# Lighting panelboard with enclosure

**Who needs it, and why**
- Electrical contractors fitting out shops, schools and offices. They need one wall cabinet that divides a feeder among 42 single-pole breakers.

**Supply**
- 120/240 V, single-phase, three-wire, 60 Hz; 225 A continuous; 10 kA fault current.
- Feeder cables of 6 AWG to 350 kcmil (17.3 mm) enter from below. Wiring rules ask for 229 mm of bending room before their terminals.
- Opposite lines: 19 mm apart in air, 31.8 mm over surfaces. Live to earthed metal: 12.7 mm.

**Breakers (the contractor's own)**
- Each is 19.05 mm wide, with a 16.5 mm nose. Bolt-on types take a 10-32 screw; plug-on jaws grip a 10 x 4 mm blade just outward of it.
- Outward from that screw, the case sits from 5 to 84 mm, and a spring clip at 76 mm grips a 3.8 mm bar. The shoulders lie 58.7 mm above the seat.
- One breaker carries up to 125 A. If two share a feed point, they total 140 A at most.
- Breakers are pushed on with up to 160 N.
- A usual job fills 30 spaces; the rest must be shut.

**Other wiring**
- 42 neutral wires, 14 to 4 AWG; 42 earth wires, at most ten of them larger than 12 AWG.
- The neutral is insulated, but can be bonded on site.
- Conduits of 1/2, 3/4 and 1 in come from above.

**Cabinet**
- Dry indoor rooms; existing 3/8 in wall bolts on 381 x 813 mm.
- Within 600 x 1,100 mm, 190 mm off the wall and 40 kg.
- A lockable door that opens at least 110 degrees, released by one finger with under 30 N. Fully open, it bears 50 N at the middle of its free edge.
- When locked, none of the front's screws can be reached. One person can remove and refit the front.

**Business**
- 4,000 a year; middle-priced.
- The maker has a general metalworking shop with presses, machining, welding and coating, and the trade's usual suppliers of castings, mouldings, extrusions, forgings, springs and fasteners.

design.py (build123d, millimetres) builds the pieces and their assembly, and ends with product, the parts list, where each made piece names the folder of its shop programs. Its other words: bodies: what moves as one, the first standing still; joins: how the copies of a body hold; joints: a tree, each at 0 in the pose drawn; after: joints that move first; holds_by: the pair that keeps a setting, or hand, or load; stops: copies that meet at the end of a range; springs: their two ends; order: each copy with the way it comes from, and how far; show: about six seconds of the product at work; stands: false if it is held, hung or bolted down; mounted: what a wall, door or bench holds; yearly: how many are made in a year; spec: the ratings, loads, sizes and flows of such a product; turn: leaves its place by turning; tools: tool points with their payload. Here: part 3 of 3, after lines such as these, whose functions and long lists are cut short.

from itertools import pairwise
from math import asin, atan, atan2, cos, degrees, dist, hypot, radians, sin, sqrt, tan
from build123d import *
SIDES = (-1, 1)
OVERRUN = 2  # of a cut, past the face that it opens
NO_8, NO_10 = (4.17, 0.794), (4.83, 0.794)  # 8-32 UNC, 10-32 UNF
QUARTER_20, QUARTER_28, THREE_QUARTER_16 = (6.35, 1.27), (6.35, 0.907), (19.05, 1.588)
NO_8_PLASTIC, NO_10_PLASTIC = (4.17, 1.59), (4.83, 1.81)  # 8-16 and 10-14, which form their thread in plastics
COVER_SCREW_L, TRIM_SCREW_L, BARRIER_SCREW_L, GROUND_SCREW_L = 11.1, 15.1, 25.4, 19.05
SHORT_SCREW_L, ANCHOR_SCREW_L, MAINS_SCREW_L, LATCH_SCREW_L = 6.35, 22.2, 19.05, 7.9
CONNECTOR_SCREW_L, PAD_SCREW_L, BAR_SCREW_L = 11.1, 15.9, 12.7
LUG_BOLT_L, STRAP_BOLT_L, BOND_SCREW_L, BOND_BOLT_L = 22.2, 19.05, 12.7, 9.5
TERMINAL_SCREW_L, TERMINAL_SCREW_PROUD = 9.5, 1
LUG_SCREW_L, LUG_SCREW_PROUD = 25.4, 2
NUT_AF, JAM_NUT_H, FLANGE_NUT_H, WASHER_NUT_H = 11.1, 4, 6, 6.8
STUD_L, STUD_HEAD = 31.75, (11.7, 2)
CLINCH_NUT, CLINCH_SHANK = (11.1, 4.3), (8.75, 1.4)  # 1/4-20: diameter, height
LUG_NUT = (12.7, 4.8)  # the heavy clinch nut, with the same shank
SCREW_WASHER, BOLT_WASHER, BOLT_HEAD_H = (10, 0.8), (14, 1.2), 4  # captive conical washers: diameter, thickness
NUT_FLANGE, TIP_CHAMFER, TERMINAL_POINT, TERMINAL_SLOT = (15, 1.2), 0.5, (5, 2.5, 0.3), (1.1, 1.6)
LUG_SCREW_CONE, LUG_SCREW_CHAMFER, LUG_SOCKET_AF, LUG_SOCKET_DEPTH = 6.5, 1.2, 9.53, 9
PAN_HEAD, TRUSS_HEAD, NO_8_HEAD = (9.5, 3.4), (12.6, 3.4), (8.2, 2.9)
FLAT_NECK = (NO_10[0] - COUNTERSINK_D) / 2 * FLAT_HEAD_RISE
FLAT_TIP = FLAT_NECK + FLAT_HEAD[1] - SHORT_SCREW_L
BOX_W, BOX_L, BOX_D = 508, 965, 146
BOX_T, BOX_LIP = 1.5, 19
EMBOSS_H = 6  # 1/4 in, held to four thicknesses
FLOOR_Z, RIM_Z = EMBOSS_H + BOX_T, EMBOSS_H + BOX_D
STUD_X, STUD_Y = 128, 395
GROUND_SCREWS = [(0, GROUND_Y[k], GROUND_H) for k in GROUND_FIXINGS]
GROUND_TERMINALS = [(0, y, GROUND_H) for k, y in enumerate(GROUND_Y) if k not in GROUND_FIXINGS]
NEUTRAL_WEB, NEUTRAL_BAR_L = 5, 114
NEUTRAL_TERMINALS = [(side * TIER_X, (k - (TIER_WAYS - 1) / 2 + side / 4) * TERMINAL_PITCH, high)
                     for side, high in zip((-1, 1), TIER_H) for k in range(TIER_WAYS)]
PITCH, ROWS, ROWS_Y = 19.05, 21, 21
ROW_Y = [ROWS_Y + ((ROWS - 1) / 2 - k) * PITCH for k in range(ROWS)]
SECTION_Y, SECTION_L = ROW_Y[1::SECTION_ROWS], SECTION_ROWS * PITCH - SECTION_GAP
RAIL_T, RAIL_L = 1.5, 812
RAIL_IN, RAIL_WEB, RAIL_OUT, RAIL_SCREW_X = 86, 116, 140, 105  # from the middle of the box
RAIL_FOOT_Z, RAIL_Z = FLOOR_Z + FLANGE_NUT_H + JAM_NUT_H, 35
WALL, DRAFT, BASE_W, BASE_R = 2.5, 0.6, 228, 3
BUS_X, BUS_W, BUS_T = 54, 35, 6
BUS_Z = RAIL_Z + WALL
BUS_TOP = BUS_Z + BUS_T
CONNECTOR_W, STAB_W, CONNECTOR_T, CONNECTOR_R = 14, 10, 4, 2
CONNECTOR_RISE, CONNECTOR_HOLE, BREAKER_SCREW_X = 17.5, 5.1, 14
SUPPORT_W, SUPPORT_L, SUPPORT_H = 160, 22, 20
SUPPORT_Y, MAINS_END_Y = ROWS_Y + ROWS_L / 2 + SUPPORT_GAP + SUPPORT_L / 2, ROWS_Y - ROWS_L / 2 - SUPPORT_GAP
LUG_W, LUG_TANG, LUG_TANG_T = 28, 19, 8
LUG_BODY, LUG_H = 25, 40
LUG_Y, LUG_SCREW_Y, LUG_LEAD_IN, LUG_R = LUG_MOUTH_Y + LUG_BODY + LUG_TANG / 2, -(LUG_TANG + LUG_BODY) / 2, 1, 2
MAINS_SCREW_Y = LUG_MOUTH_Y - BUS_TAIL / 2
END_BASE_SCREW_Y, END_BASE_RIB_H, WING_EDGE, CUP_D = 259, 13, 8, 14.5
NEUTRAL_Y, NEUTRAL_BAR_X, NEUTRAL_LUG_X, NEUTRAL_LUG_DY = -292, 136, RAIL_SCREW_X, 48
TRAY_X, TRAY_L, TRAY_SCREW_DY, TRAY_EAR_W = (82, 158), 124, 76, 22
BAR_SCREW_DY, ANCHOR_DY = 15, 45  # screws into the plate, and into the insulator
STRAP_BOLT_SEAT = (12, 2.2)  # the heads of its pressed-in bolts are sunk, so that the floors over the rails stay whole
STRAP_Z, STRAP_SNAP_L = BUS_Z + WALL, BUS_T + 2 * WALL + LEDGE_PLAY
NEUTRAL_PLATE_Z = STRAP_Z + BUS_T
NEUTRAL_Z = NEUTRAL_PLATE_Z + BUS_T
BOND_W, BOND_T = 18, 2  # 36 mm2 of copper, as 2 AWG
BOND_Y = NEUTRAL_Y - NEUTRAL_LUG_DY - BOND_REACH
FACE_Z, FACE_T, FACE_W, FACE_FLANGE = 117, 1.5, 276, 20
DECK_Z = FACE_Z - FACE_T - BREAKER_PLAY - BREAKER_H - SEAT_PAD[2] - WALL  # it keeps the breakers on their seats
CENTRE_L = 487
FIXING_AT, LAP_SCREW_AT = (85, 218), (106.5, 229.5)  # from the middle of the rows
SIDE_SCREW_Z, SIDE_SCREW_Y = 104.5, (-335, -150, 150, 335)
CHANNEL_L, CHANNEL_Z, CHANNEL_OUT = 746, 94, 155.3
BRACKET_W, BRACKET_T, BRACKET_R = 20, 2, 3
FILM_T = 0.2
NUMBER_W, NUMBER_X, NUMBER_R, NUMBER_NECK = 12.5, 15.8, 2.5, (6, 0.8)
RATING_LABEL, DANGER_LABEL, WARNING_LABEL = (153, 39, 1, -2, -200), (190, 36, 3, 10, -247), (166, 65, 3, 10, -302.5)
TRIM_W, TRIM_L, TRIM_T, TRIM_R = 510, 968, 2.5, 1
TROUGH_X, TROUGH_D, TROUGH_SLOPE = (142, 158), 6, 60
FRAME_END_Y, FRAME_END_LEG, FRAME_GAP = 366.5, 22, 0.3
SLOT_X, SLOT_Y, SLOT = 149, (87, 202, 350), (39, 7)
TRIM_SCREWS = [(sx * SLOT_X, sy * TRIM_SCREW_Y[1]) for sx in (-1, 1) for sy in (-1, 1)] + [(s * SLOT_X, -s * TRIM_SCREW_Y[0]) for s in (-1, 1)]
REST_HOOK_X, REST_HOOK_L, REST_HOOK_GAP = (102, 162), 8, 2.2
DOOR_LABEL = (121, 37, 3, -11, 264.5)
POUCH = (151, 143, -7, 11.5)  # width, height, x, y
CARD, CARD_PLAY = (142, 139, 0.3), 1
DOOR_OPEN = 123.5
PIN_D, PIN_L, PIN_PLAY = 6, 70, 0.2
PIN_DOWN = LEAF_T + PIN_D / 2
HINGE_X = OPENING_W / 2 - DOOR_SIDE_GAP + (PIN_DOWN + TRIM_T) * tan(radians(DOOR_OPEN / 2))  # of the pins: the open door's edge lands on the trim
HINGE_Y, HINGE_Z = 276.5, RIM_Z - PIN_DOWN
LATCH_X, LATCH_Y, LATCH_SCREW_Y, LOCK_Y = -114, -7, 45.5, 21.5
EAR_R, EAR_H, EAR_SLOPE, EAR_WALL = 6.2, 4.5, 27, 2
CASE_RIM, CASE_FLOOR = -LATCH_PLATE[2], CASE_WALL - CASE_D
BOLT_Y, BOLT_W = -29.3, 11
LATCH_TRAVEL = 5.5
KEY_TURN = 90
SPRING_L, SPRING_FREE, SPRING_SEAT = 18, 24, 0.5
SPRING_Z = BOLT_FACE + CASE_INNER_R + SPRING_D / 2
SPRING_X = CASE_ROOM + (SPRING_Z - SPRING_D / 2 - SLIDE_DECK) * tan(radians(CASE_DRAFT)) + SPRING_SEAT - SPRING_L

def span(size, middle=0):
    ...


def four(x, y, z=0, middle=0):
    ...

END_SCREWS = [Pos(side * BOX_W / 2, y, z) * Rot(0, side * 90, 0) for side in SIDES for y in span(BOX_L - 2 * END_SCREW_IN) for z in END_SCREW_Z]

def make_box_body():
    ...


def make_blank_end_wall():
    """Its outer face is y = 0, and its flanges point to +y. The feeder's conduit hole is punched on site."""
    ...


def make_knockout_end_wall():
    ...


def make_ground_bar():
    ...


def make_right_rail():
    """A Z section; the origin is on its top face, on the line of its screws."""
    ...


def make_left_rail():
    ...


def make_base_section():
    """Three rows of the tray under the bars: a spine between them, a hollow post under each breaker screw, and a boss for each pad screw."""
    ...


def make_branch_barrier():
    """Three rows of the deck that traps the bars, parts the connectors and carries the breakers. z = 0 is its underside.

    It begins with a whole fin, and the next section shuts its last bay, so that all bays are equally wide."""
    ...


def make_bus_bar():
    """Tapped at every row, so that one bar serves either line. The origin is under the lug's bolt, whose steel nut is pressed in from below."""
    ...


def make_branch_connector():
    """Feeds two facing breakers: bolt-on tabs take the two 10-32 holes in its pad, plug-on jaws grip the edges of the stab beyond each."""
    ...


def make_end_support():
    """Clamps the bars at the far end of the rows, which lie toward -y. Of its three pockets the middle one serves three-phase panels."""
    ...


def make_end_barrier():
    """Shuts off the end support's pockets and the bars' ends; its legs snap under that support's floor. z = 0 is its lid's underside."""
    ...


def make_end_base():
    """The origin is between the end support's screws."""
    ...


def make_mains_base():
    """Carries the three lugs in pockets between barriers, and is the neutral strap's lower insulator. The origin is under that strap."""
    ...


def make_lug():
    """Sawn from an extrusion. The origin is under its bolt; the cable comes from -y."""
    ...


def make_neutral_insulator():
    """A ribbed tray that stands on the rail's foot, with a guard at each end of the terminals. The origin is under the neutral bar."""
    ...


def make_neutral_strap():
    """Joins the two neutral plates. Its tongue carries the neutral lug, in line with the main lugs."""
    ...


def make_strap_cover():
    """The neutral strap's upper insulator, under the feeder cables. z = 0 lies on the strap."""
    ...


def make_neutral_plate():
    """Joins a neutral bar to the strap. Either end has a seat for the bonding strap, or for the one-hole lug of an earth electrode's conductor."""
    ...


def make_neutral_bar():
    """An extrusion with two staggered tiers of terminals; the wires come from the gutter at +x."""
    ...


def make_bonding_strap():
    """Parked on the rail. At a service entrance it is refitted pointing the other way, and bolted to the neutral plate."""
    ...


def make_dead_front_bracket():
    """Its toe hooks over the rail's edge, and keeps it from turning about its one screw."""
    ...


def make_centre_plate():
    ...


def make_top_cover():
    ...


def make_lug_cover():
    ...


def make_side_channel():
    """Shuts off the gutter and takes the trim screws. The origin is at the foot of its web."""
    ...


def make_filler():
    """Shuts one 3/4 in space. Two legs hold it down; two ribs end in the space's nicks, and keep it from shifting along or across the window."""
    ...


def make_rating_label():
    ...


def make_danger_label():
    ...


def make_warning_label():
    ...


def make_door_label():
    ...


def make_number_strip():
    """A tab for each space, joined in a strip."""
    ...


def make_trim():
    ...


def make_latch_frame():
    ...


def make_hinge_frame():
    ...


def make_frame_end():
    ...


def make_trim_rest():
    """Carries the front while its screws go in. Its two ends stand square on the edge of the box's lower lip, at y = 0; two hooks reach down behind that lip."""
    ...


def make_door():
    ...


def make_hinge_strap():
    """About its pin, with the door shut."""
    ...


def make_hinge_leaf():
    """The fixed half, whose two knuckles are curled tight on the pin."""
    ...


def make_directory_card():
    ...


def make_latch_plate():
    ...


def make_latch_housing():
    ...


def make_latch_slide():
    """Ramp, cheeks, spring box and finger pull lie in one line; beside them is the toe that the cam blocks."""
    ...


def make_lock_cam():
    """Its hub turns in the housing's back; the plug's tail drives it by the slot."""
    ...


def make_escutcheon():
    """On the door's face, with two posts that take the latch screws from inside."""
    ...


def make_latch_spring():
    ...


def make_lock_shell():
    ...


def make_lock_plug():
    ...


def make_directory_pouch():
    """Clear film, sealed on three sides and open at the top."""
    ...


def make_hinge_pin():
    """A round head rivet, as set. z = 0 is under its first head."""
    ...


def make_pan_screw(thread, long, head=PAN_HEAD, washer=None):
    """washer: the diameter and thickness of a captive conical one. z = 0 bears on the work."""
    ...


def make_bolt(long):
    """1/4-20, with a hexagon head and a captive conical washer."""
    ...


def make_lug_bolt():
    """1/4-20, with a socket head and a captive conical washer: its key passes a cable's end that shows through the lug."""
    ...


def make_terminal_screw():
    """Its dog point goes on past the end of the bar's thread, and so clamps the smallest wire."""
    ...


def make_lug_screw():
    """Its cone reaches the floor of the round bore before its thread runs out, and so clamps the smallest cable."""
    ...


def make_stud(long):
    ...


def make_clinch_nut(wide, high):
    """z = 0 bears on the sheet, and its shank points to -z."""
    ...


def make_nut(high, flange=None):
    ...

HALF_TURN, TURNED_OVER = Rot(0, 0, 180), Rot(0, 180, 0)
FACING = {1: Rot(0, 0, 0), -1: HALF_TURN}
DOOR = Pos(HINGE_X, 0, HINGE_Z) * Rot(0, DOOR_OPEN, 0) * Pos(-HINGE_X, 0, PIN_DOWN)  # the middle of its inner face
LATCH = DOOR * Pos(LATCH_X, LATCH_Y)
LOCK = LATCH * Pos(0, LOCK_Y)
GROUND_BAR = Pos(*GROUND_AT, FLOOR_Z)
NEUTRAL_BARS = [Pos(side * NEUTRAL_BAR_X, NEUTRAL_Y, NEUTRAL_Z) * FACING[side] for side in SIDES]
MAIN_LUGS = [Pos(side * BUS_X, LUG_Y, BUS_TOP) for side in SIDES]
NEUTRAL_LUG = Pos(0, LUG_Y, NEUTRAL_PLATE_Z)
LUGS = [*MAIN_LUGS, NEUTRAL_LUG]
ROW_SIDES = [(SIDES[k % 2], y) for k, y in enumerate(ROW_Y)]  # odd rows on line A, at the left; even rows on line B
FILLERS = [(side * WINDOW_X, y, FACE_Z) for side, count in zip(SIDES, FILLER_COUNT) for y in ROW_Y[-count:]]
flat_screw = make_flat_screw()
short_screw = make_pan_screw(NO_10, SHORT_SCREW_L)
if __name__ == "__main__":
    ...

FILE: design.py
    cover_screw = make_pan_screw(NO_10, COVER_SCREW_L)
    trim_screw = make_pan_screw(NO_10, TRIM_SCREW_L, head=TRUSS_HEAD)
    barrier_screw = make_pan_screw(NO_10, BARRIER_SCREW_L)
    ground_screw = make_pan_screw(NO_10, GROUND_SCREW_L)
    anchor_screw = make_pan_screw(NO_10_PLASTIC, ANCHOR_SCREW_L)
    mains_screw = make_pan_screw(NO_10_PLASTIC, MAINS_SCREW_L)
    bar_screw = make_pan_screw(NO_10, BAR_SCREW_L, washer=SCREW_WASHER)
    connector_screw = make_pan_screw(NO_10, CONNECTOR_SCREW_L, washer=SCREW_WASHER)
    pad_screw = make_pan_screw(NO_8_PLASTIC, PAD_SCREW_L, head=NO_8_HEAD)
    latch_screw = make_pan_screw(NO_8, LATCH_SCREW_L, head=NO_8_HEAD)
    lug_bolt, lug_nut = make_lug_bolt(), make_clinch_nut(*LUG_NUT)
    strap_bolt, strap_nut = make_stud(STRAP_BOLT_L), make_nut(WASHER_NUT_H, flange=BOLT_WASHER)
    terminal_screw, lug_screw, stud = make_terminal_screw(), make_lug_screw(), make_stud(STUD_L)
    jam_nut, flange_nut = make_nut(JAM_NUT_H), make_nut(FLANGE_NUT_H, flange=NUT_FLANGE)
    base_section, branch_barrier, bus_bar, connector = make_base_section(), make_branch_barrier(), make_bus_bar(), make_branch_connector()
    lug, bracket = make_lug(), make_dead_front_bracket()
    neutral_insulator, neutral_plate, neutral_bar = make_neutral_insulator(), make_neutral_plate(), make_neutral_bar()
    side_channel, filler, number_strip = make_side_channel(), make_filler(), make_number_strip()
    frame_end, hinge_strap, hinge_leaf, hinge_pin = make_frame_end(), make_hinge_strap(), make_hinge_leaf(), make_hinge_pin()

    assembly = Compound(children=[
        Pos(0, 0, EMBOSS_H) * make_box_body(),  # Box body-1
        Pos(0, -BOX_L / 2, EMBOSS_H) * make_blank_end_wall(),  # Blank end wall-1
        Pos(0, BOX_L / 2, EMBOSS_H) * HALF_TURN * make_knockout_end_wall(),  # Knockout end wall-1
        *[Pos(0, 0, EMBOSS_H) * place * flat_screw for place in END_SCREWS],  # End wall screw
        *[Pos(place) * stud for place in four(STUD_X, STUD_Y, EMBOSS_H)],  # Stud
        *[Pos(place) * flange_nut for place in four(STUD_X, STUD_Y, FLOOR_Z)],  # Stud nut
        *[Pos(place) * jam_nut for place in four(STUD_X, STUD_Y, FLOOR_Z + FLANGE_NUT_H)],  # Levelling nut
        *[Pos(place) * flange_nut for place in four(STUD_X, STUD_Y, RAIL_FOOT_Z + RAIL_T)],  # Rail nut
        GROUND_BAR * make_ground_bar(),  # Ground bar-1
        *[GROUND_BAR * Pos(place) * ground_screw for place in GROUND_SCREWS],  # Ground bar screw
        *[GROUND_BAR * Pos(x, y, z + TERMINAL_SCREW_PROUD) * terminal_screw for x, y, z in GROUND_TERMINALS],  # Ground terminal screw

        Pos(-RAIL_SCREW_X, 0, RAIL_Z) * make_left_rail(),  # Left rail-1
        Pos(RAIL_SCREW_X, 0, RAIL_Z) * make_right_rail(),  # Right rail-1
        Pos(RAIL_SCREW_X, BOND_Y, RAIL_Z - RAIL_T) * TURNED_OVER * make_clinch_nut(*CLINCH_NUT),  # Bonding nut-1
        *[Pos(0, y, RAIL_Z) * base_section for y in SECTION_Y],  # Base section
        Pos(0, NEUTRAL_Y, RAIL_Z) * make_mains_base(),  # Mains base-1
        Pos(0, SUPPORT_Y, RAIL_Z) * make_end_base(),  # End base-1
        *[Pos(side * RAIL_SCREW_X, END_BASE_SCREW_Y, BUS_Z) * short_screw for side in SIDES],  # End base screw
        *[Pos(side * BUS_X, LUG_Y, BUS_Z) * bus_bar for side in SIDES],  # Bus bar
        *[Pos(0, y, BUS_TOP) * FACING[-side] * connector for side, y in ROW_SIDES],  # Branch connector
        *[Pos(side * BUS_X, y, BUS_TOP + CONNECTOR_T) * connector_screw for side, y in ROW_SIDES],  # Connector screw
        *[Pos(0, y, BUS_TOP + CONNECTOR_RISE + CONNECTOR_T) * pad_screw for y in ROW_Y],  # Pad screw
        *[Pos(0, y, DECK_Z) * branch_barrier for y in SECTION_Y],  # Branch barrier
        *[Pos(side * RAIL_SCREW_X, y, DECK_Z + WALL) * barrier_screw for y in SECTION_Y for side in SIDES],  # Barrier screw
        Pos(0, SUPPORT_Y, BUS_TOP) * make_end_support(),  # End support-1
        *[Pos(side * BUS_X, SUPPORT_Y, BUS_TOP + WALL) * anchor_screw for side in SIDES],  # Bus screw
        *[place * Pos(0, MAINS_SCREW_Y - LUG_Y) * mains_screw for place in LUGS],  # Mains anchor screw
        Pos(0, SUPPORT_Y, BUS_TOP + SUPPORT_H) * make_end_barrier(),  # End barrier-1
        *[place * lug for place in MAIN_LUGS],  # Main lug
        *[place * Pos(0, 0, LUG_TANG_T) * lug_bolt for place in MAIN_LUGS],  # Main lug bolt
        NEUTRAL_LUG * lug,  # Neutral lug-1
        NEUTRAL_LUG * Pos(0, 0, LUG_TANG_T) * lug_bolt,  # Neutral lug bolt-1
        *[place * Pos(0, 0, -BUS_T) * TURNED_OVER * lug_nut for place in LUGS],  # Lug nut
        *[place * Pos(0, LUG_SCREW_Y, LUG_H + LUG_SCREW_PROUD) * lug_screw for place in LUGS],  # Lug set screw
        *[Pos(side * NEUTRAL_BAR_X, NEUTRAL_Y, BUS_Z) * FACING[side] * neutral_insulator for side in SIDES],  # Neutral insulator
        *[Pos(place) * cover_screw for place in four(RAIL_SCREW_X, TRAY_SCREW_DY, STRAP_Z, NEUTRAL_Y)],  # Insulator screw
        Pos(0, NEUTRAL_Y, STRAP_Z) * make_neutral_strap(),  # Neutral strap-1
        Pos(0, NEUTRAL_Y, NEUTRAL_PLATE_Z) * make_strap_cover(),  # Strap cover-1
        *[Pos(side * NEUTRAL_BAR_X, NEUTRAL_Y, NEUTRAL_PLATE_Z) * FACING[side] * neutral_plate for side in SIDES],  # Neutral plate
        *[Pos(side * NEUTRAL_LUG_X, NEUTRAL_Y, STRAP_Z + STRAP_BOLT_SEAT[1]) * strap_bolt for side in SIDES],  # Strap bolt
        *[Pos(side * NEUTRAL_LUG_X, NEUTRAL_Y, NEUTRAL_Z) * strap_nut for side in SIDES],  # Strap nut
        *[place * neutral_bar for place in NEUTRAL_BARS],  # Neutral bar
        *[place * Pos(0, side * BAR_SCREW_DY, NEUTRAL_WEB) * bar_screw for place in NEUTRAL_BARS for side in SIDES],  # Neutral bar screw
        *[place * Pos(0, side * ANCHOR_DY, NEUTRAL_WEB) * anchor_screw for place in NEUTRAL_BARS for side in SIDES],  # Neutral anchor screw
        *[place * Pos(x, y, z + TERMINAL_SCREW_PROUD) * terminal_screw for place in NEUTRAL_BARS for x, y, z in NEUTRAL_TERMINALS],  # Neutral terminal screw
        Pos(RAIL_SCREW_X, BOND_Y, RAIL_Z) * Rot(0, 0, -90) * make_bonding_strap(),  # Bonding strap-1
        Pos(RAIL_SCREW_X, BOND_Y, RAIL_Z + BOND_T) * make_bolt(BOND_SCREW_L),  # Bonding screw-1
        Pos(NEUTRAL_LUG_X, NEUTRAL_Y - NEUTRAL_LUG_DY, NEUTRAL_Z) * make_bolt(BOND_BOLT_L),  # Bonding bolt-1

        *[Pos(side * RAIL_SCREW_X, y, RAIL_Z) * FACING[side] * bracket for side in SIDES for y in span(2 * FIXING_AT[1], ROWS_Y)],  # Dead front bracket
        *[Pos(place) * short_screw for place in four(RAIL_SCREW_X, FIXING_AT[1], RAIL_Z + BRACKET_T, ROWS_Y)],  # Bracket screw

        Pos(0, ROWS_Y, FACE_Z) * make_centre_plate(),  # Centre plate-1
        Pos(0, ROWS_Y + CENTRE_L / 2, FACE_Z) * make_top_cover(),  # Top cover-1
        Pos(0, ROWS_Y - CENTRE_L / 2, FACE_Z) * HALF_TURN * make_lug_cover(),  # Lug cover-1
        *[Pos(side * FACE_W / 2, 0, CHANNEL_Z) * FACING[side] * side_channel for side in SIDES],  # Side channel
        *[Pos(side * (FACE_W / 2 + FACE_T), y, SIDE_SCREW_Z) * Rot(0, side * 90, 0) * short_screw for side in SIDES for y in SIDE_SCREW_Y],  # Channel screw
        *[Pos(place) * cover_screw for place in four(*LAP_SCREW_AT, FACE_Z, ROWS_Y)],  # Cover screw
        *[Pos(place) * cover_screw for place in four(*FIXING_AT, FACE_Z, ROWS_Y)],  # Dead front screw
        *[Pos(place) * filler for place in FILLERS],  # Filler
        *[Pos(side * NUMBER_X, ROWS_Y, FACE_Z) * number_strip for side in SIDES],  # Number strip
        Pos(*RATING_LABEL[3:], FACE_Z) * make_rating_label(),  # Rating label-1
        Pos(*DANGER_LABEL[3:], FACE_Z) * make_danger_label(),  # Danger label-1
        Pos(*WARNING_LABEL[3:], FACE_Z) * make_warning_label(),  # Warning label-1

        Pos(0, 0, RIM_Z) * make_trim(),  # Trim-1
        Pos(-SLOT_X, 0, RIM_Z) * make_latch_frame(),  # Latch frame-1
        Pos(SLOT_X, 0, RIM_Z) * make_hinge_frame(),  # Hinge frame-1
        *[Pos(0, side * FRAME_END_Y, RIM_Z) * FACING[side] * frame_end for side in SIDES],  # Frame end
        Pos(0, BOX_LIP - BOX_L / 2, RIM_Z) * make_trim_rest(),  # Trim rest-1
        *[Pos(x, y, RIM_Z - TROUGH_D) * trim_screw for x, y in TRIM_SCREWS],  # Trim screw
        *[Pos(HINGE_X, side * HINGE_Y, HINGE_Z) * hinge_leaf for side in SIDES],  # Hinge leaf
        *[Pos(HINGE_X, side * HINGE_Y + PIN_L / 2, HINGE_Z) * Rot(-90, 0, 0) * hinge_pin for side in SIDES],  # Hinge pin
        *[DOOR * Pos(HINGE_X, side * HINGE_Y, -PIN_DOWN) * hinge_strap for side in SIDES],  # Hinge strap
        DOOR * make_door(),  # Door-1
        DOOR * Pos(*DOOR_LABEL[3:]) * TURNED_OVER * make_door_label(),  # Door label-1
        DOOR * Pos(*POUCH[2:]) * TURNED_OVER * make_directory_pouch(),  # Directory pouch-1
        DOOR * Pos(POUCH[2], POUCH[3] + (POUCH[1] - CARD[1]) / 2 - CARD_PLAY, -FILM_T) * TURNED_OVER * make_directory_card(),  # Directory card-1
        LATCH * make_latch_plate(),  # Latch plate-1
        LATCH * make_latch_housing(),  # Latch housing-1
        LATCH * make_latch_slide(),  # Latch slide-1
        LATCH * Pos(SPRING_X, BOLT_Y, SPRING_Z) * Rot(0, 90, 0) * make_latch_spring(),  # Latch spring-1
        LATCH * Pos(0, 0, TRIM_T) * make_escutcheon(),  # Escutcheon-1
        *[LATCH * Pos(0, side * LATCH_SCREW_Y, CASE_RIM - EAR_H) * TURNED_OVER * latch_screw for side in SIDES],  # Latch screw
        LOCK * make_lock_shell(),  # Lock shell-1
        LOCK * make_lock_plug(),  # Lock plug-1
        LOCK * make_lock_cam(),  # Lock cam-1
    ])


# ---------------------------------------------------------------- product

def point(place, x=0, y=0, z=0):
    return list((place * Pos(x, y, z)).position)


def direction(place, x=0, y=0, z=0):
    return list((place * Pos(x, y, z)).position - place.position)


def copies(name, last, first=1):
    return [f"{name}-{k}" for k in range(first, last + 1)]


def made(material, finish, *names):
    return {name: {"folder": name.lower().replace(" ", "_"), "material": material, "finish": finish} for name in names}


def fastener(bought, thread, zs, grams, *names, male=True, forming=False, material="steel", finish="zinc steel"):
    cut = {"male": male, "d": thread[0], "pitch": -thread[1] if forming else thread[1], "from": [0, 0, zs[0]], "to": [0, 0, zs[1]]}
    return {name: {"bought": bought, "material": material, "finish": finish, "grams": grams, "threads": [cut]} for name in names}


def put(names, toward=(0, 0, 1), travel=40):
    return {"put": [names] if isinstance(names, str) else names, "from": list(toward), "travel": travel}


GREY, CONDUCTOR = "#7f8586 paint", "aluminium 6101-T6"
BELOW, OUTSIDE, INSIDE = (0, 0, -1), direction(DOOR, z=1), direction(DOOR, z=-1)
CYLINDER = {"bought": "wafer key cylinder 16 mm, quarter turn", "material": "zinc", "finish": "chrome"}

# Supply: one 120/240 V, 225 A three-wire feeder, protected upstream.
#   Line A: Main lug-1, Bus bar-1, the odd Branch connectors. Line B: Main lug-2, Bus bar-2, the even ones.
#   The two breakers on one connector total 140 A at most, as the rating label says.
#   Neutral: Neutral lug, Neutral strap, and at each of its ends a Neutral plate with a Neutral bar.
#   Earth: Ground bar, Box body, Studs and their nuts, rails, brackets, dead front, Trim screws, frame, Trim, hinge pins, Door.
# The joints are bolted or welded, with threads and screw seats masked from the powder; only the door is earthed through running pins.
# The panel leaves the works without breakers, wires or cables: the installer brings them, and shuts each unused space with a filler.
product = {
    "name": "Lighting panelboard with enclosure",
    "yearly": 4000,
    "pieces": {
        **made("galvanised steel DX51D", "zinc steel", "Box body", "Blank end wall", "Knockout end wall", "Left rail", "Right rail", "Dead front bracket"),
        **made("steel DC01", GREY, "Centre plate", "Top cover", "Lug cover", "Side channel", "Latch frame", "Hinge frame", "Frame end", "Latch plate"),
        **made("mild steel S235", GREY, "Trim", "Trim rest", "Door", "Hinge leaf"),
        **made("structural steel S355", GREY, "Hinge strap"),  # S355MC, the grade for cold forming
        **made("PBT-GF30 V0", "black plastic", "Base section", "Branch barrier", "Mains base", "End base", "End support", "Neutral insulator"),
        **made("PC V0", "black plastic", "End barrier", "Strap cover"),
        **made("PC V0", "#3c3c3e plastic", "Filler"),
        **made(CONDUCTOR, "tin", "Bus bar", "Neutral strap", "Neutral plate", "Neutral bar", "Ground bar"),
        **{name: {"folder": "lug", "material": "aluminium 6061-T6", "finish": "tin"} for name in ("Main lug", "Neutral lug")},
        **made("copper ETP", "#c8b08c silver", "Branch connector"),
        **made("copper ETP", "tin", "Bonding strap"),
        **made("zinc", "#8b8d8c paint", "Latch housing", "Latch slide", "Escutcheon"),
        **made("zinc", "nickel", "Lock cam"),
        **made("spring steel", "zinc steel", "Latch spring"),
        **made("PET", "#2a5fd0 plastic", "Rating label"),
        **made("PET", "#dccfae plastic", "Danger label", "Warning label"),
        **made("PET", "white plastic", "Door label"),
        **made("PET", "black plastic", "Number strip"),
        **made("card", "#ebe8dc paper", "Directory card"),
        "Directory pouch": {"bought": "self-adhesive card pouch 151 x 143", "material": "PVC", "finish": "clear", "grams": 11},
        "Lock shell": {**CYLINDER, "grams": 9},
        "Lock plug": {**CYLINDER, "grams": 8},
        "Hinge pin": {"bought": f"RIVET {PIN_D}x{PIN_L}"},  # its second head is spun over once it is in the hinge
        **fastener("pan head screw 10-32 x 7/16 in, cross recess and slot", NO_10, (0, -COVER_SCREW_L), 2.8,
                   "Insulator screw", "Cover screw", "Dead front screw"),
        **fastener("pan head screw 10-32 x 1/4 in, cross recess and slot", NO_10, (0, -SHORT_SCREW_L), 2.2,
                   "End base screw", "Bracket screw", "Channel screw"),
        **fastener("100 degree flat head screw 10-32 x 1/4 in, cross recess", NO_10, (FLAT_NECK, FLAT_TIP), 1.1, "End wall screw"),
        **fastener("truss head screw 10-32 x 19/32 in, cross recess and slot", NO_10, (0, -TRIM_SCREW_L), 4.4, "Trim screw"),
        **fastener("pan head screw 10-32 x 1 in, cross recess and slot", NO_10, (0, -BARRIER_SCREW_L), 4.6, "Barrier screw"),
        **fastener("pan head screw 10-32 x 3/4 in, cross recess and slot", NO_10, (0, -GROUND_SCREW_L), 3.8, "Ground bar screw"),
        **fastener("pan head sems screw 10-32 x 7/16 in, cross recess and slot", NO_10, (0, SCREW_WASHER[1] - CONNECTOR_SCREW_L), 3.2, "Connector screw"),
        **fastener("pan head sems screw 10-32 x 1/2 in, cross recess and slot", NO_10, (0, SCREW_WASHER[1] - BAR_SCREW_L), 3.4, "Neutral bar screw"),
        **fastener("thread-forming pan head screw 10-14 x 3/4 in, cross recess and slot", NO_10_PLASTIC, (0, -MAINS_SCREW_L), 3.6, "Mains anchor screw", forming=True),
        **fastener("thread-forming pan head screw 10-14 x 7/8 in, cross recess and slot", NO_10_PLASTIC, (0, -ANCHOR_SCREW_L), 4, "Bus screw", "Neutral anchor screw", forming=True),
        **fastener("thread-forming pan head screw 8-32 x 5/16 in, cross recess and slot", NO_8, (0, -LATCH_SCREW_L), 1.7, "Latch screw", forming=True),
        **fastener("thread-forming pan head screw 8-16 x 5/8 in, cross recess and slot", NO_8_PLASTIC, (0, -PAD_SCREW_L), 2.2, "Pad screw", forming=True),
        **fastener("socket head sems screw 1/4-20 x 7/8 in", QUARTER_20, (0, BOLT_WASHER[1] - LUG_BOLT_L), 8.5, "Main lug bolt", "Neutral lug bolt"),
        **fastener("hexagon sems bolt 1/4-20 x 1/2 in", QUARTER_20, (0, BOLT_WASHER[1] - BOND_SCREW_L), 7, "Bonding screw"),
        **fastener("hexagon sems bolt 1/4-20 x 3/8 in", QUARTER_20, (0, BOLT_WASHER[1] - BOND_BOLT_L), 6.4, "Bonding bolt"),
        **fastener("slotted set screw 1/4-28 x 3/8 in, dog point", QUARTER_28, (0, TERMINAL_POINT[1] - TERMINAL_SCREW_L), 1.7, "Ground terminal screw", "Neutral terminal screw"),
        **fastener("socket set screw 3/4-16 x 1 in, cone point", THREE_QUARTER_16, (0, LUG_SCREW_CONE - LUG_SCREW_L), 13, "Lug set screw", material="aluminium 6061-T6", finish="tin"),
        **fastener("self-clinching stud 1/4-20 x 1 1/4 in", QUARTER_20, (BOX_T, STUD_L), 7.7, "Stud"),
        **fastener("self-clinching stud 1/4-20 x 3/4 in", QUARTER_20, (BUS_T - STRAP_BOLT_SEAT[1], STRAP_BOLT_L), 5.3, "Strap bolt"),
        **fastener("heavy self-clinching nut 1/4-20", QUARTER_20, (-CLINCH_SHANK[1], LUG_NUT[1]), 4.2, "Lug nut", male=False),
        **fastener("hexagon nut 1/4-20 with captive conical washer", QUARTER_20, (BOLT_WASHER[1], WASHER_NUT_H), 4.4, "Strap nut", male=False),
        **fastener("self-clinching nut 1/4-20", QUARTER_20, (-CLINCH_SHANK[1], CLINCH_NUT[1]), 2.7, "Bonding nut", male=False),
        **fastener("jam nut 1/4-20", QUARTER_20, (0, JAM_NUT_H), 2.3, "Levelling nut", male=False),
        **fastener("serrated flange nut 1/4-20", QUARTER_20, (0, FLANGE_NUT_H), 4, "Stud nut", "Rail nut", male=False),
    },
    "bodies": {
        "cabinet": ["Box body-1"],
        "door": ["Door-1", *copies("Hinge strap", 2), "Door label-1", "Directory pouch-1", "Directory card-1", "Latch plate-1", "Latch housing-1",
                 "Latch spring-1", "Escutcheon-1", *copies("Latch screw", 2), "Lock shell-1"],
        "latch": ["Latch slide-1"],
        "key": ["Lock plug-1", "Lock cam-1"],
    },
    "joins": [
        *[[name, "Box body-1", "press"] for name in copies("Stud", 4)],  # clinched: the sheet flows into a groove under the ribbed head
        ["Bonding nut-1", "Right rail-1", "press"],  # clinched likewise
        *[[nut, bar, "press"] for nut, bar in zip(copies("Lug nut", 3), [*copies("Bus bar", 2), "Neutral strap-1"])],  # clinched likewise
        *[[name, "Neutral strap-1", "press"] for name in copies("Strap bolt", 2)],  # clinched likewise
        # The frame is plug welded through its holes, and the trim rest is spot welded
        # The hinges are welded by projections, which the weld flattens
        *[[name, "Trim-1", "weld"] for name in ("Latch frame-1", "Hinge frame-1", *copies("Frame end", 2), "Trim rest-1", *copies("Hinge leaf", 2))],
        *[[name, "Door-1", "weld"] for name in copies("Hinge strap", 2)],
        *[[f"Hinge pin-{k}", f"Hinge leaf-{k}", "crimp"] for k in (1, 2)],  # the knuckles leave the die loose, and are closed on the pin
        *[[name, "Centre plate-1", "snap"] for name in copies("Filler", len(FILLERS))],
        ["End barrier-1", "End support-1", "snap"],
        ["Strap cover-1", "Mains base-1", "snap"],
        *[[name, "Centre plate-1", "glue"] for name in ("Rating label-1", *copies("Number strip", 2))],
        *[[name, "Lug cover-1", "glue"] for name in ("Danger label-1", "Warning label-1")],
        *[[name, "Door-1", "glue"] for name in ("Door label-1", "Directory pouch-1")],
        ["Directory card-1", "Directory pouch-1", "rests"],
    ],
    "joints": [
        # The latch is drawn only to open the shut door; on closing, its ramp pushes it back
        {"name": "door", "type": "hinge", "on": "cabinet", "moves": "door", "at": [HINGE_X, 0, HINGE_Z], "axis": [0, 1, 0],
         "range": [-DOOR_OPEN, 0], "after": {"latch": LATCH_TRAVEL}, "holds_by": "hand"},
        {"name": "latch", "type": "slide", "on": "door", "moves": "latch", "at": point(LATCH, 0, BOLT_Y, CASE_FLOOR), "axis": direction(DOOR, x=1), "range": [0, LATCH_TRAVEL]},
        {"name": "key", "type": "hinge", "on": "door", "moves": "key", "at": point(LOCK), "axis": INSIDE, "range": [0, KEY_TURN], "holds_by": ["Lock shell-1", "Lock plug-1"]},
    ],
    "stops": [
        {"joint": "door", "at": 0, "between": ["Hinge strap-1", "Trim-1"]},  # both straps and the door's edge land together
        {"joint": "door", "at": -DOOR_OPEN, "between": ["Door-1", "Latch frame-1"]},
        {"joint": "latch", "at": 0, "between": ["Latch slide-1", "Latch housing-1"]},
        {"joint": "latch", "at": LATCH_TRAVEL, "between": ["Latch slide-1", "Latch housing-1"]},
        {"joint": "key", "at": 0, "between": ["Lock cam-1", "Latch housing-1"]},
    ],
    "springs": [{"copy": "Latch spring-1", "from": ["latch", point(LATCH, SPRING_X, BOLT_Y, SPRING_Z)], "to": ["door", point(LATCH, SPRING_X + SPRING_L, BOLT_Y, SPRING_Z)]}],
    "order": [
        {"put": ["Box body-1"]},
        put(copies("Stud", 4), BELOW),
        put(copies("Stud nut", 4), travel=160),
        put("Blank end wall-1", (0, -1, 0)),
        put("Knockout end wall-1", (0, 1, 0)),
        put(copies("End wall screw", 4), (-1, 0, 0)),
        put(copies("End wall screw", 8, 5), (1, 0, 0)),
        {"group": "ground bar", "steps": [{"put": ["Ground bar-1"]}, put(copies("Ground terminal screw", len(GROUND_TERMINALS)))]},
        put("@ground bar", travel=160),
        put(copies("Ground bar screw", 2), travel=160),
        put(copies("Levelling nut", 4), travel=160),
        {"group": "interior", "steps": [
            {"put": ["Left rail-1", "Right rail-1"]},
            put("Bonding nut-1", BELOW),
            *[put(name) for name in ("End base-1", *copies("Base section", len(SECTION_Y)), "Mains base-1")],
            put(copies("End base screw", 2)),
            put(copies("Neutral insulator", 2), travel=80),
            put(copies("Insulator screw", 4), travel=80),
            *[step for k in (1, 2) for step in (
                {"group": f"bus {k}", "steps": [{"put": [f"Bus bar-{k}"]}, put(f"Lug nut-{k}", BELOW)]},
                put(f"@bus {k}", travel=80))],
            {"group": "neutral strap", "steps": [{"put": ["Neutral strap-1"]}, put(["Lug nut-3", *copies("Strap bolt", 2)], BELOW)]},
            put("@neutral strap", travel=80),
            put("End support-1", travel=80),
            put(copies("Bus screw", 2) + copies("Mains anchor screw", 3), travel=80),
            put(copies("Branch connector", ROWS), travel=60),
            put(copies("Connector screw", ROWS) + copies("Pad screw", ROWS), travel=60),
            *[put(name, travel=60) for name in copies("Branch barrier", len(SECTION_Y))],
            put(copies("Barrier screw", 2 * len(SECTION_Y)), travel=70),
            put("End barrier-1", travel=60),
            put("Strap cover-1", travel=70),
            put(copies("Neutral plate", 2), travel=60),
            put([*copies("Strap nut", 2), "Bonding bolt-1"], travel=60),
            put(copies("Neutral bar", 2), travel=60),
            put(copies("Neutral bar screw", 4) + copies("Neutral anchor screw", 4), travel=60),
            put(copies("Neutral terminal screw", 2 * len(NEUTRAL_TERMINALS))),
            put([*copies("Main lug", 2), "Neutral lug-1"], travel=60),
            put([*copies("Main lug bolt", 2), "Neutral lug bolt-1"], travel=70),
            put(copies("Lug set screw", 3)),
            put([*copies("Dead front bracket", 4), "Bonding strap-1"], travel=70),
            put([*copies("Bracket screw", 4), "Bonding screw-1"], travel=100),
        ]},
        put("@interior", travel=160),
        put(copies("Rail nut", 4), travel=160),
        {"group": "dead front", "steps": [
            {"put": ["Centre plate-1"]},
            put(["Top cover-1", "Lug cover-1"], BELOW, 50),
            put(copies("Cover screw", 4)),
            put("Side channel-1", (-1, 0, 0)),
            put(copies("Channel screw", 4), (-1, 0, 0)),
            put("Side channel-2", (1, 0, 0)),
            put(copies("Channel screw", 8, 5), (1, 0, 0)),
            put([*copies("Number strip", 2), "Rating label-1", "Danger label-1", "Warning label-1"]),
        ]},
        put("@dead front", travel=80),
        put(copies("Dead front screw", 4), travel=60),
        *[put(name, travel=60) for name in copies("Filler", len(FILLERS))],
        {"group": "front", "steps": [
            {"put": ["Trim-1"]},
            *[step for k in (1, 2) for step in (
                {"group": f"hinge {k}", "steps": [{"put": [f"Hinge leaf-{k}"]}, put(f"Hinge strap-{k}", (-1, 0, 0)), put(f"Hinge pin-{k}", (0, 1, 0), 80)]},
                {"put": [f"@hinge {k}"], "path": [[-70, 0, 0], [0, 0, 40]]})],
            put(["Latch frame-1", "Hinge frame-1", *copies("Frame end", 2), "Trim rest-1"], BELOW),
            {"put": ["Door-1"], "path": [direction(DOOR, x=-60)]},  # it is welded shut, in a jig that sets its gap
            # The welded front is powder coated before the latch goes on
            put("Latch plate-1", INSIDE),
            put(["Lock shell-1", "Lock plug-1"], OUTSIDE),
            put("Escutcheon-1", OUTSIDE),
            {"group": "latch case", "steps": [
                {"put": ["Latch housing-1"]},
                put("Lock cam-1", OUTSIDE),
                put("Latch spring-1", OUTSIDE),
                put("Latch slide-1", OUTSIDE),  # with lithium grease, NLGI 2, on its guides, cheeks and ramp
            ]},
            put("@latch case", INSIDE),
            put(copies("Latch screw", 2), INSIDE),
            put(["Door label-1", "Directory pouch-1"], INSIDE),
            put("Directory card-1", (0, 1, 0), 150),
        ]},
        # The front is hooked over the lower lip with its top leaning out, and swung home
        {"put": ["@front"], "turn": {"at": [0, -TRIM_L / 2, RIM_Z], "axis": [1, 0, 0], "angle": 1.2}, "path": [[0, REST_HOOK_L + OVERRUN, 0], [0, 0, 60]]},
        put(copies("Trim screw", len(TRIM_SCREWS))),
    ],
    "show": [
        {"move": {"latch": LATCH_TRAVEL}, "seconds": 0.5},
        {"move": {"door": -DOOR_OPEN}, "seconds": 1.8},
        {"move": {"latch": 0}, "seconds": 0.3},
        {"move": {"key": KEY_TURN}, "seconds": 0.6},
        {"move": {"key": 0}, "seconds": 0.6},
        {"move": {"latch": LATCH_TRAVEL}, "seconds": 0.4},
        {"move": {"door": 0}, "seconds": 1.8},
        {"move": {"latch": 0}, "seconds": 0.3},
    ],
    "stands": False,
    "mounted": ["Box body-1"],  # in use it hangs on a wall, with y up
    "spec": {
        "grams": 29000,
        "volts": 240, "amps": 225, "hz": 60, "ka": 10, "cooling": "AN",
        "watts_lost": 20,  # an estimate for bars, connectors and joints at full load, without breakers
        "ip": 20,  # NEMA type 1, with the door shut or every space filled
        "mates": [
            ["Box body-1", "holes 381"],  # wall bolts
            ["Lug nut-1", "1/4-20"], ["Lug nut-2", "1/4-20"], ["Lug nut-3", "1/4-20"], ["Neutral plate-1", "1/4-20"],  # seats of one-hole lugs
            ["Knockout end wall-1", "conduit knockouts 1/2, 3/4 and 1 in"],
            ["Branch connector-1", "3/4 in plug-on or bolt-on breaker"],
            ["Main lug-1", "conductor 6 AWG to 350 kcmil"],
            ["Neutral bar-1", "conductor 14 to 4 AWG"],
        ],
        # To make room for a breaker the dead front comes off, and a filler's legs are pinched from behind
        "swap": {"pull": [0, 0, 1], "grip": "Filler-1", "release": "snap legs", "live": False, "tools": True},
    },
}
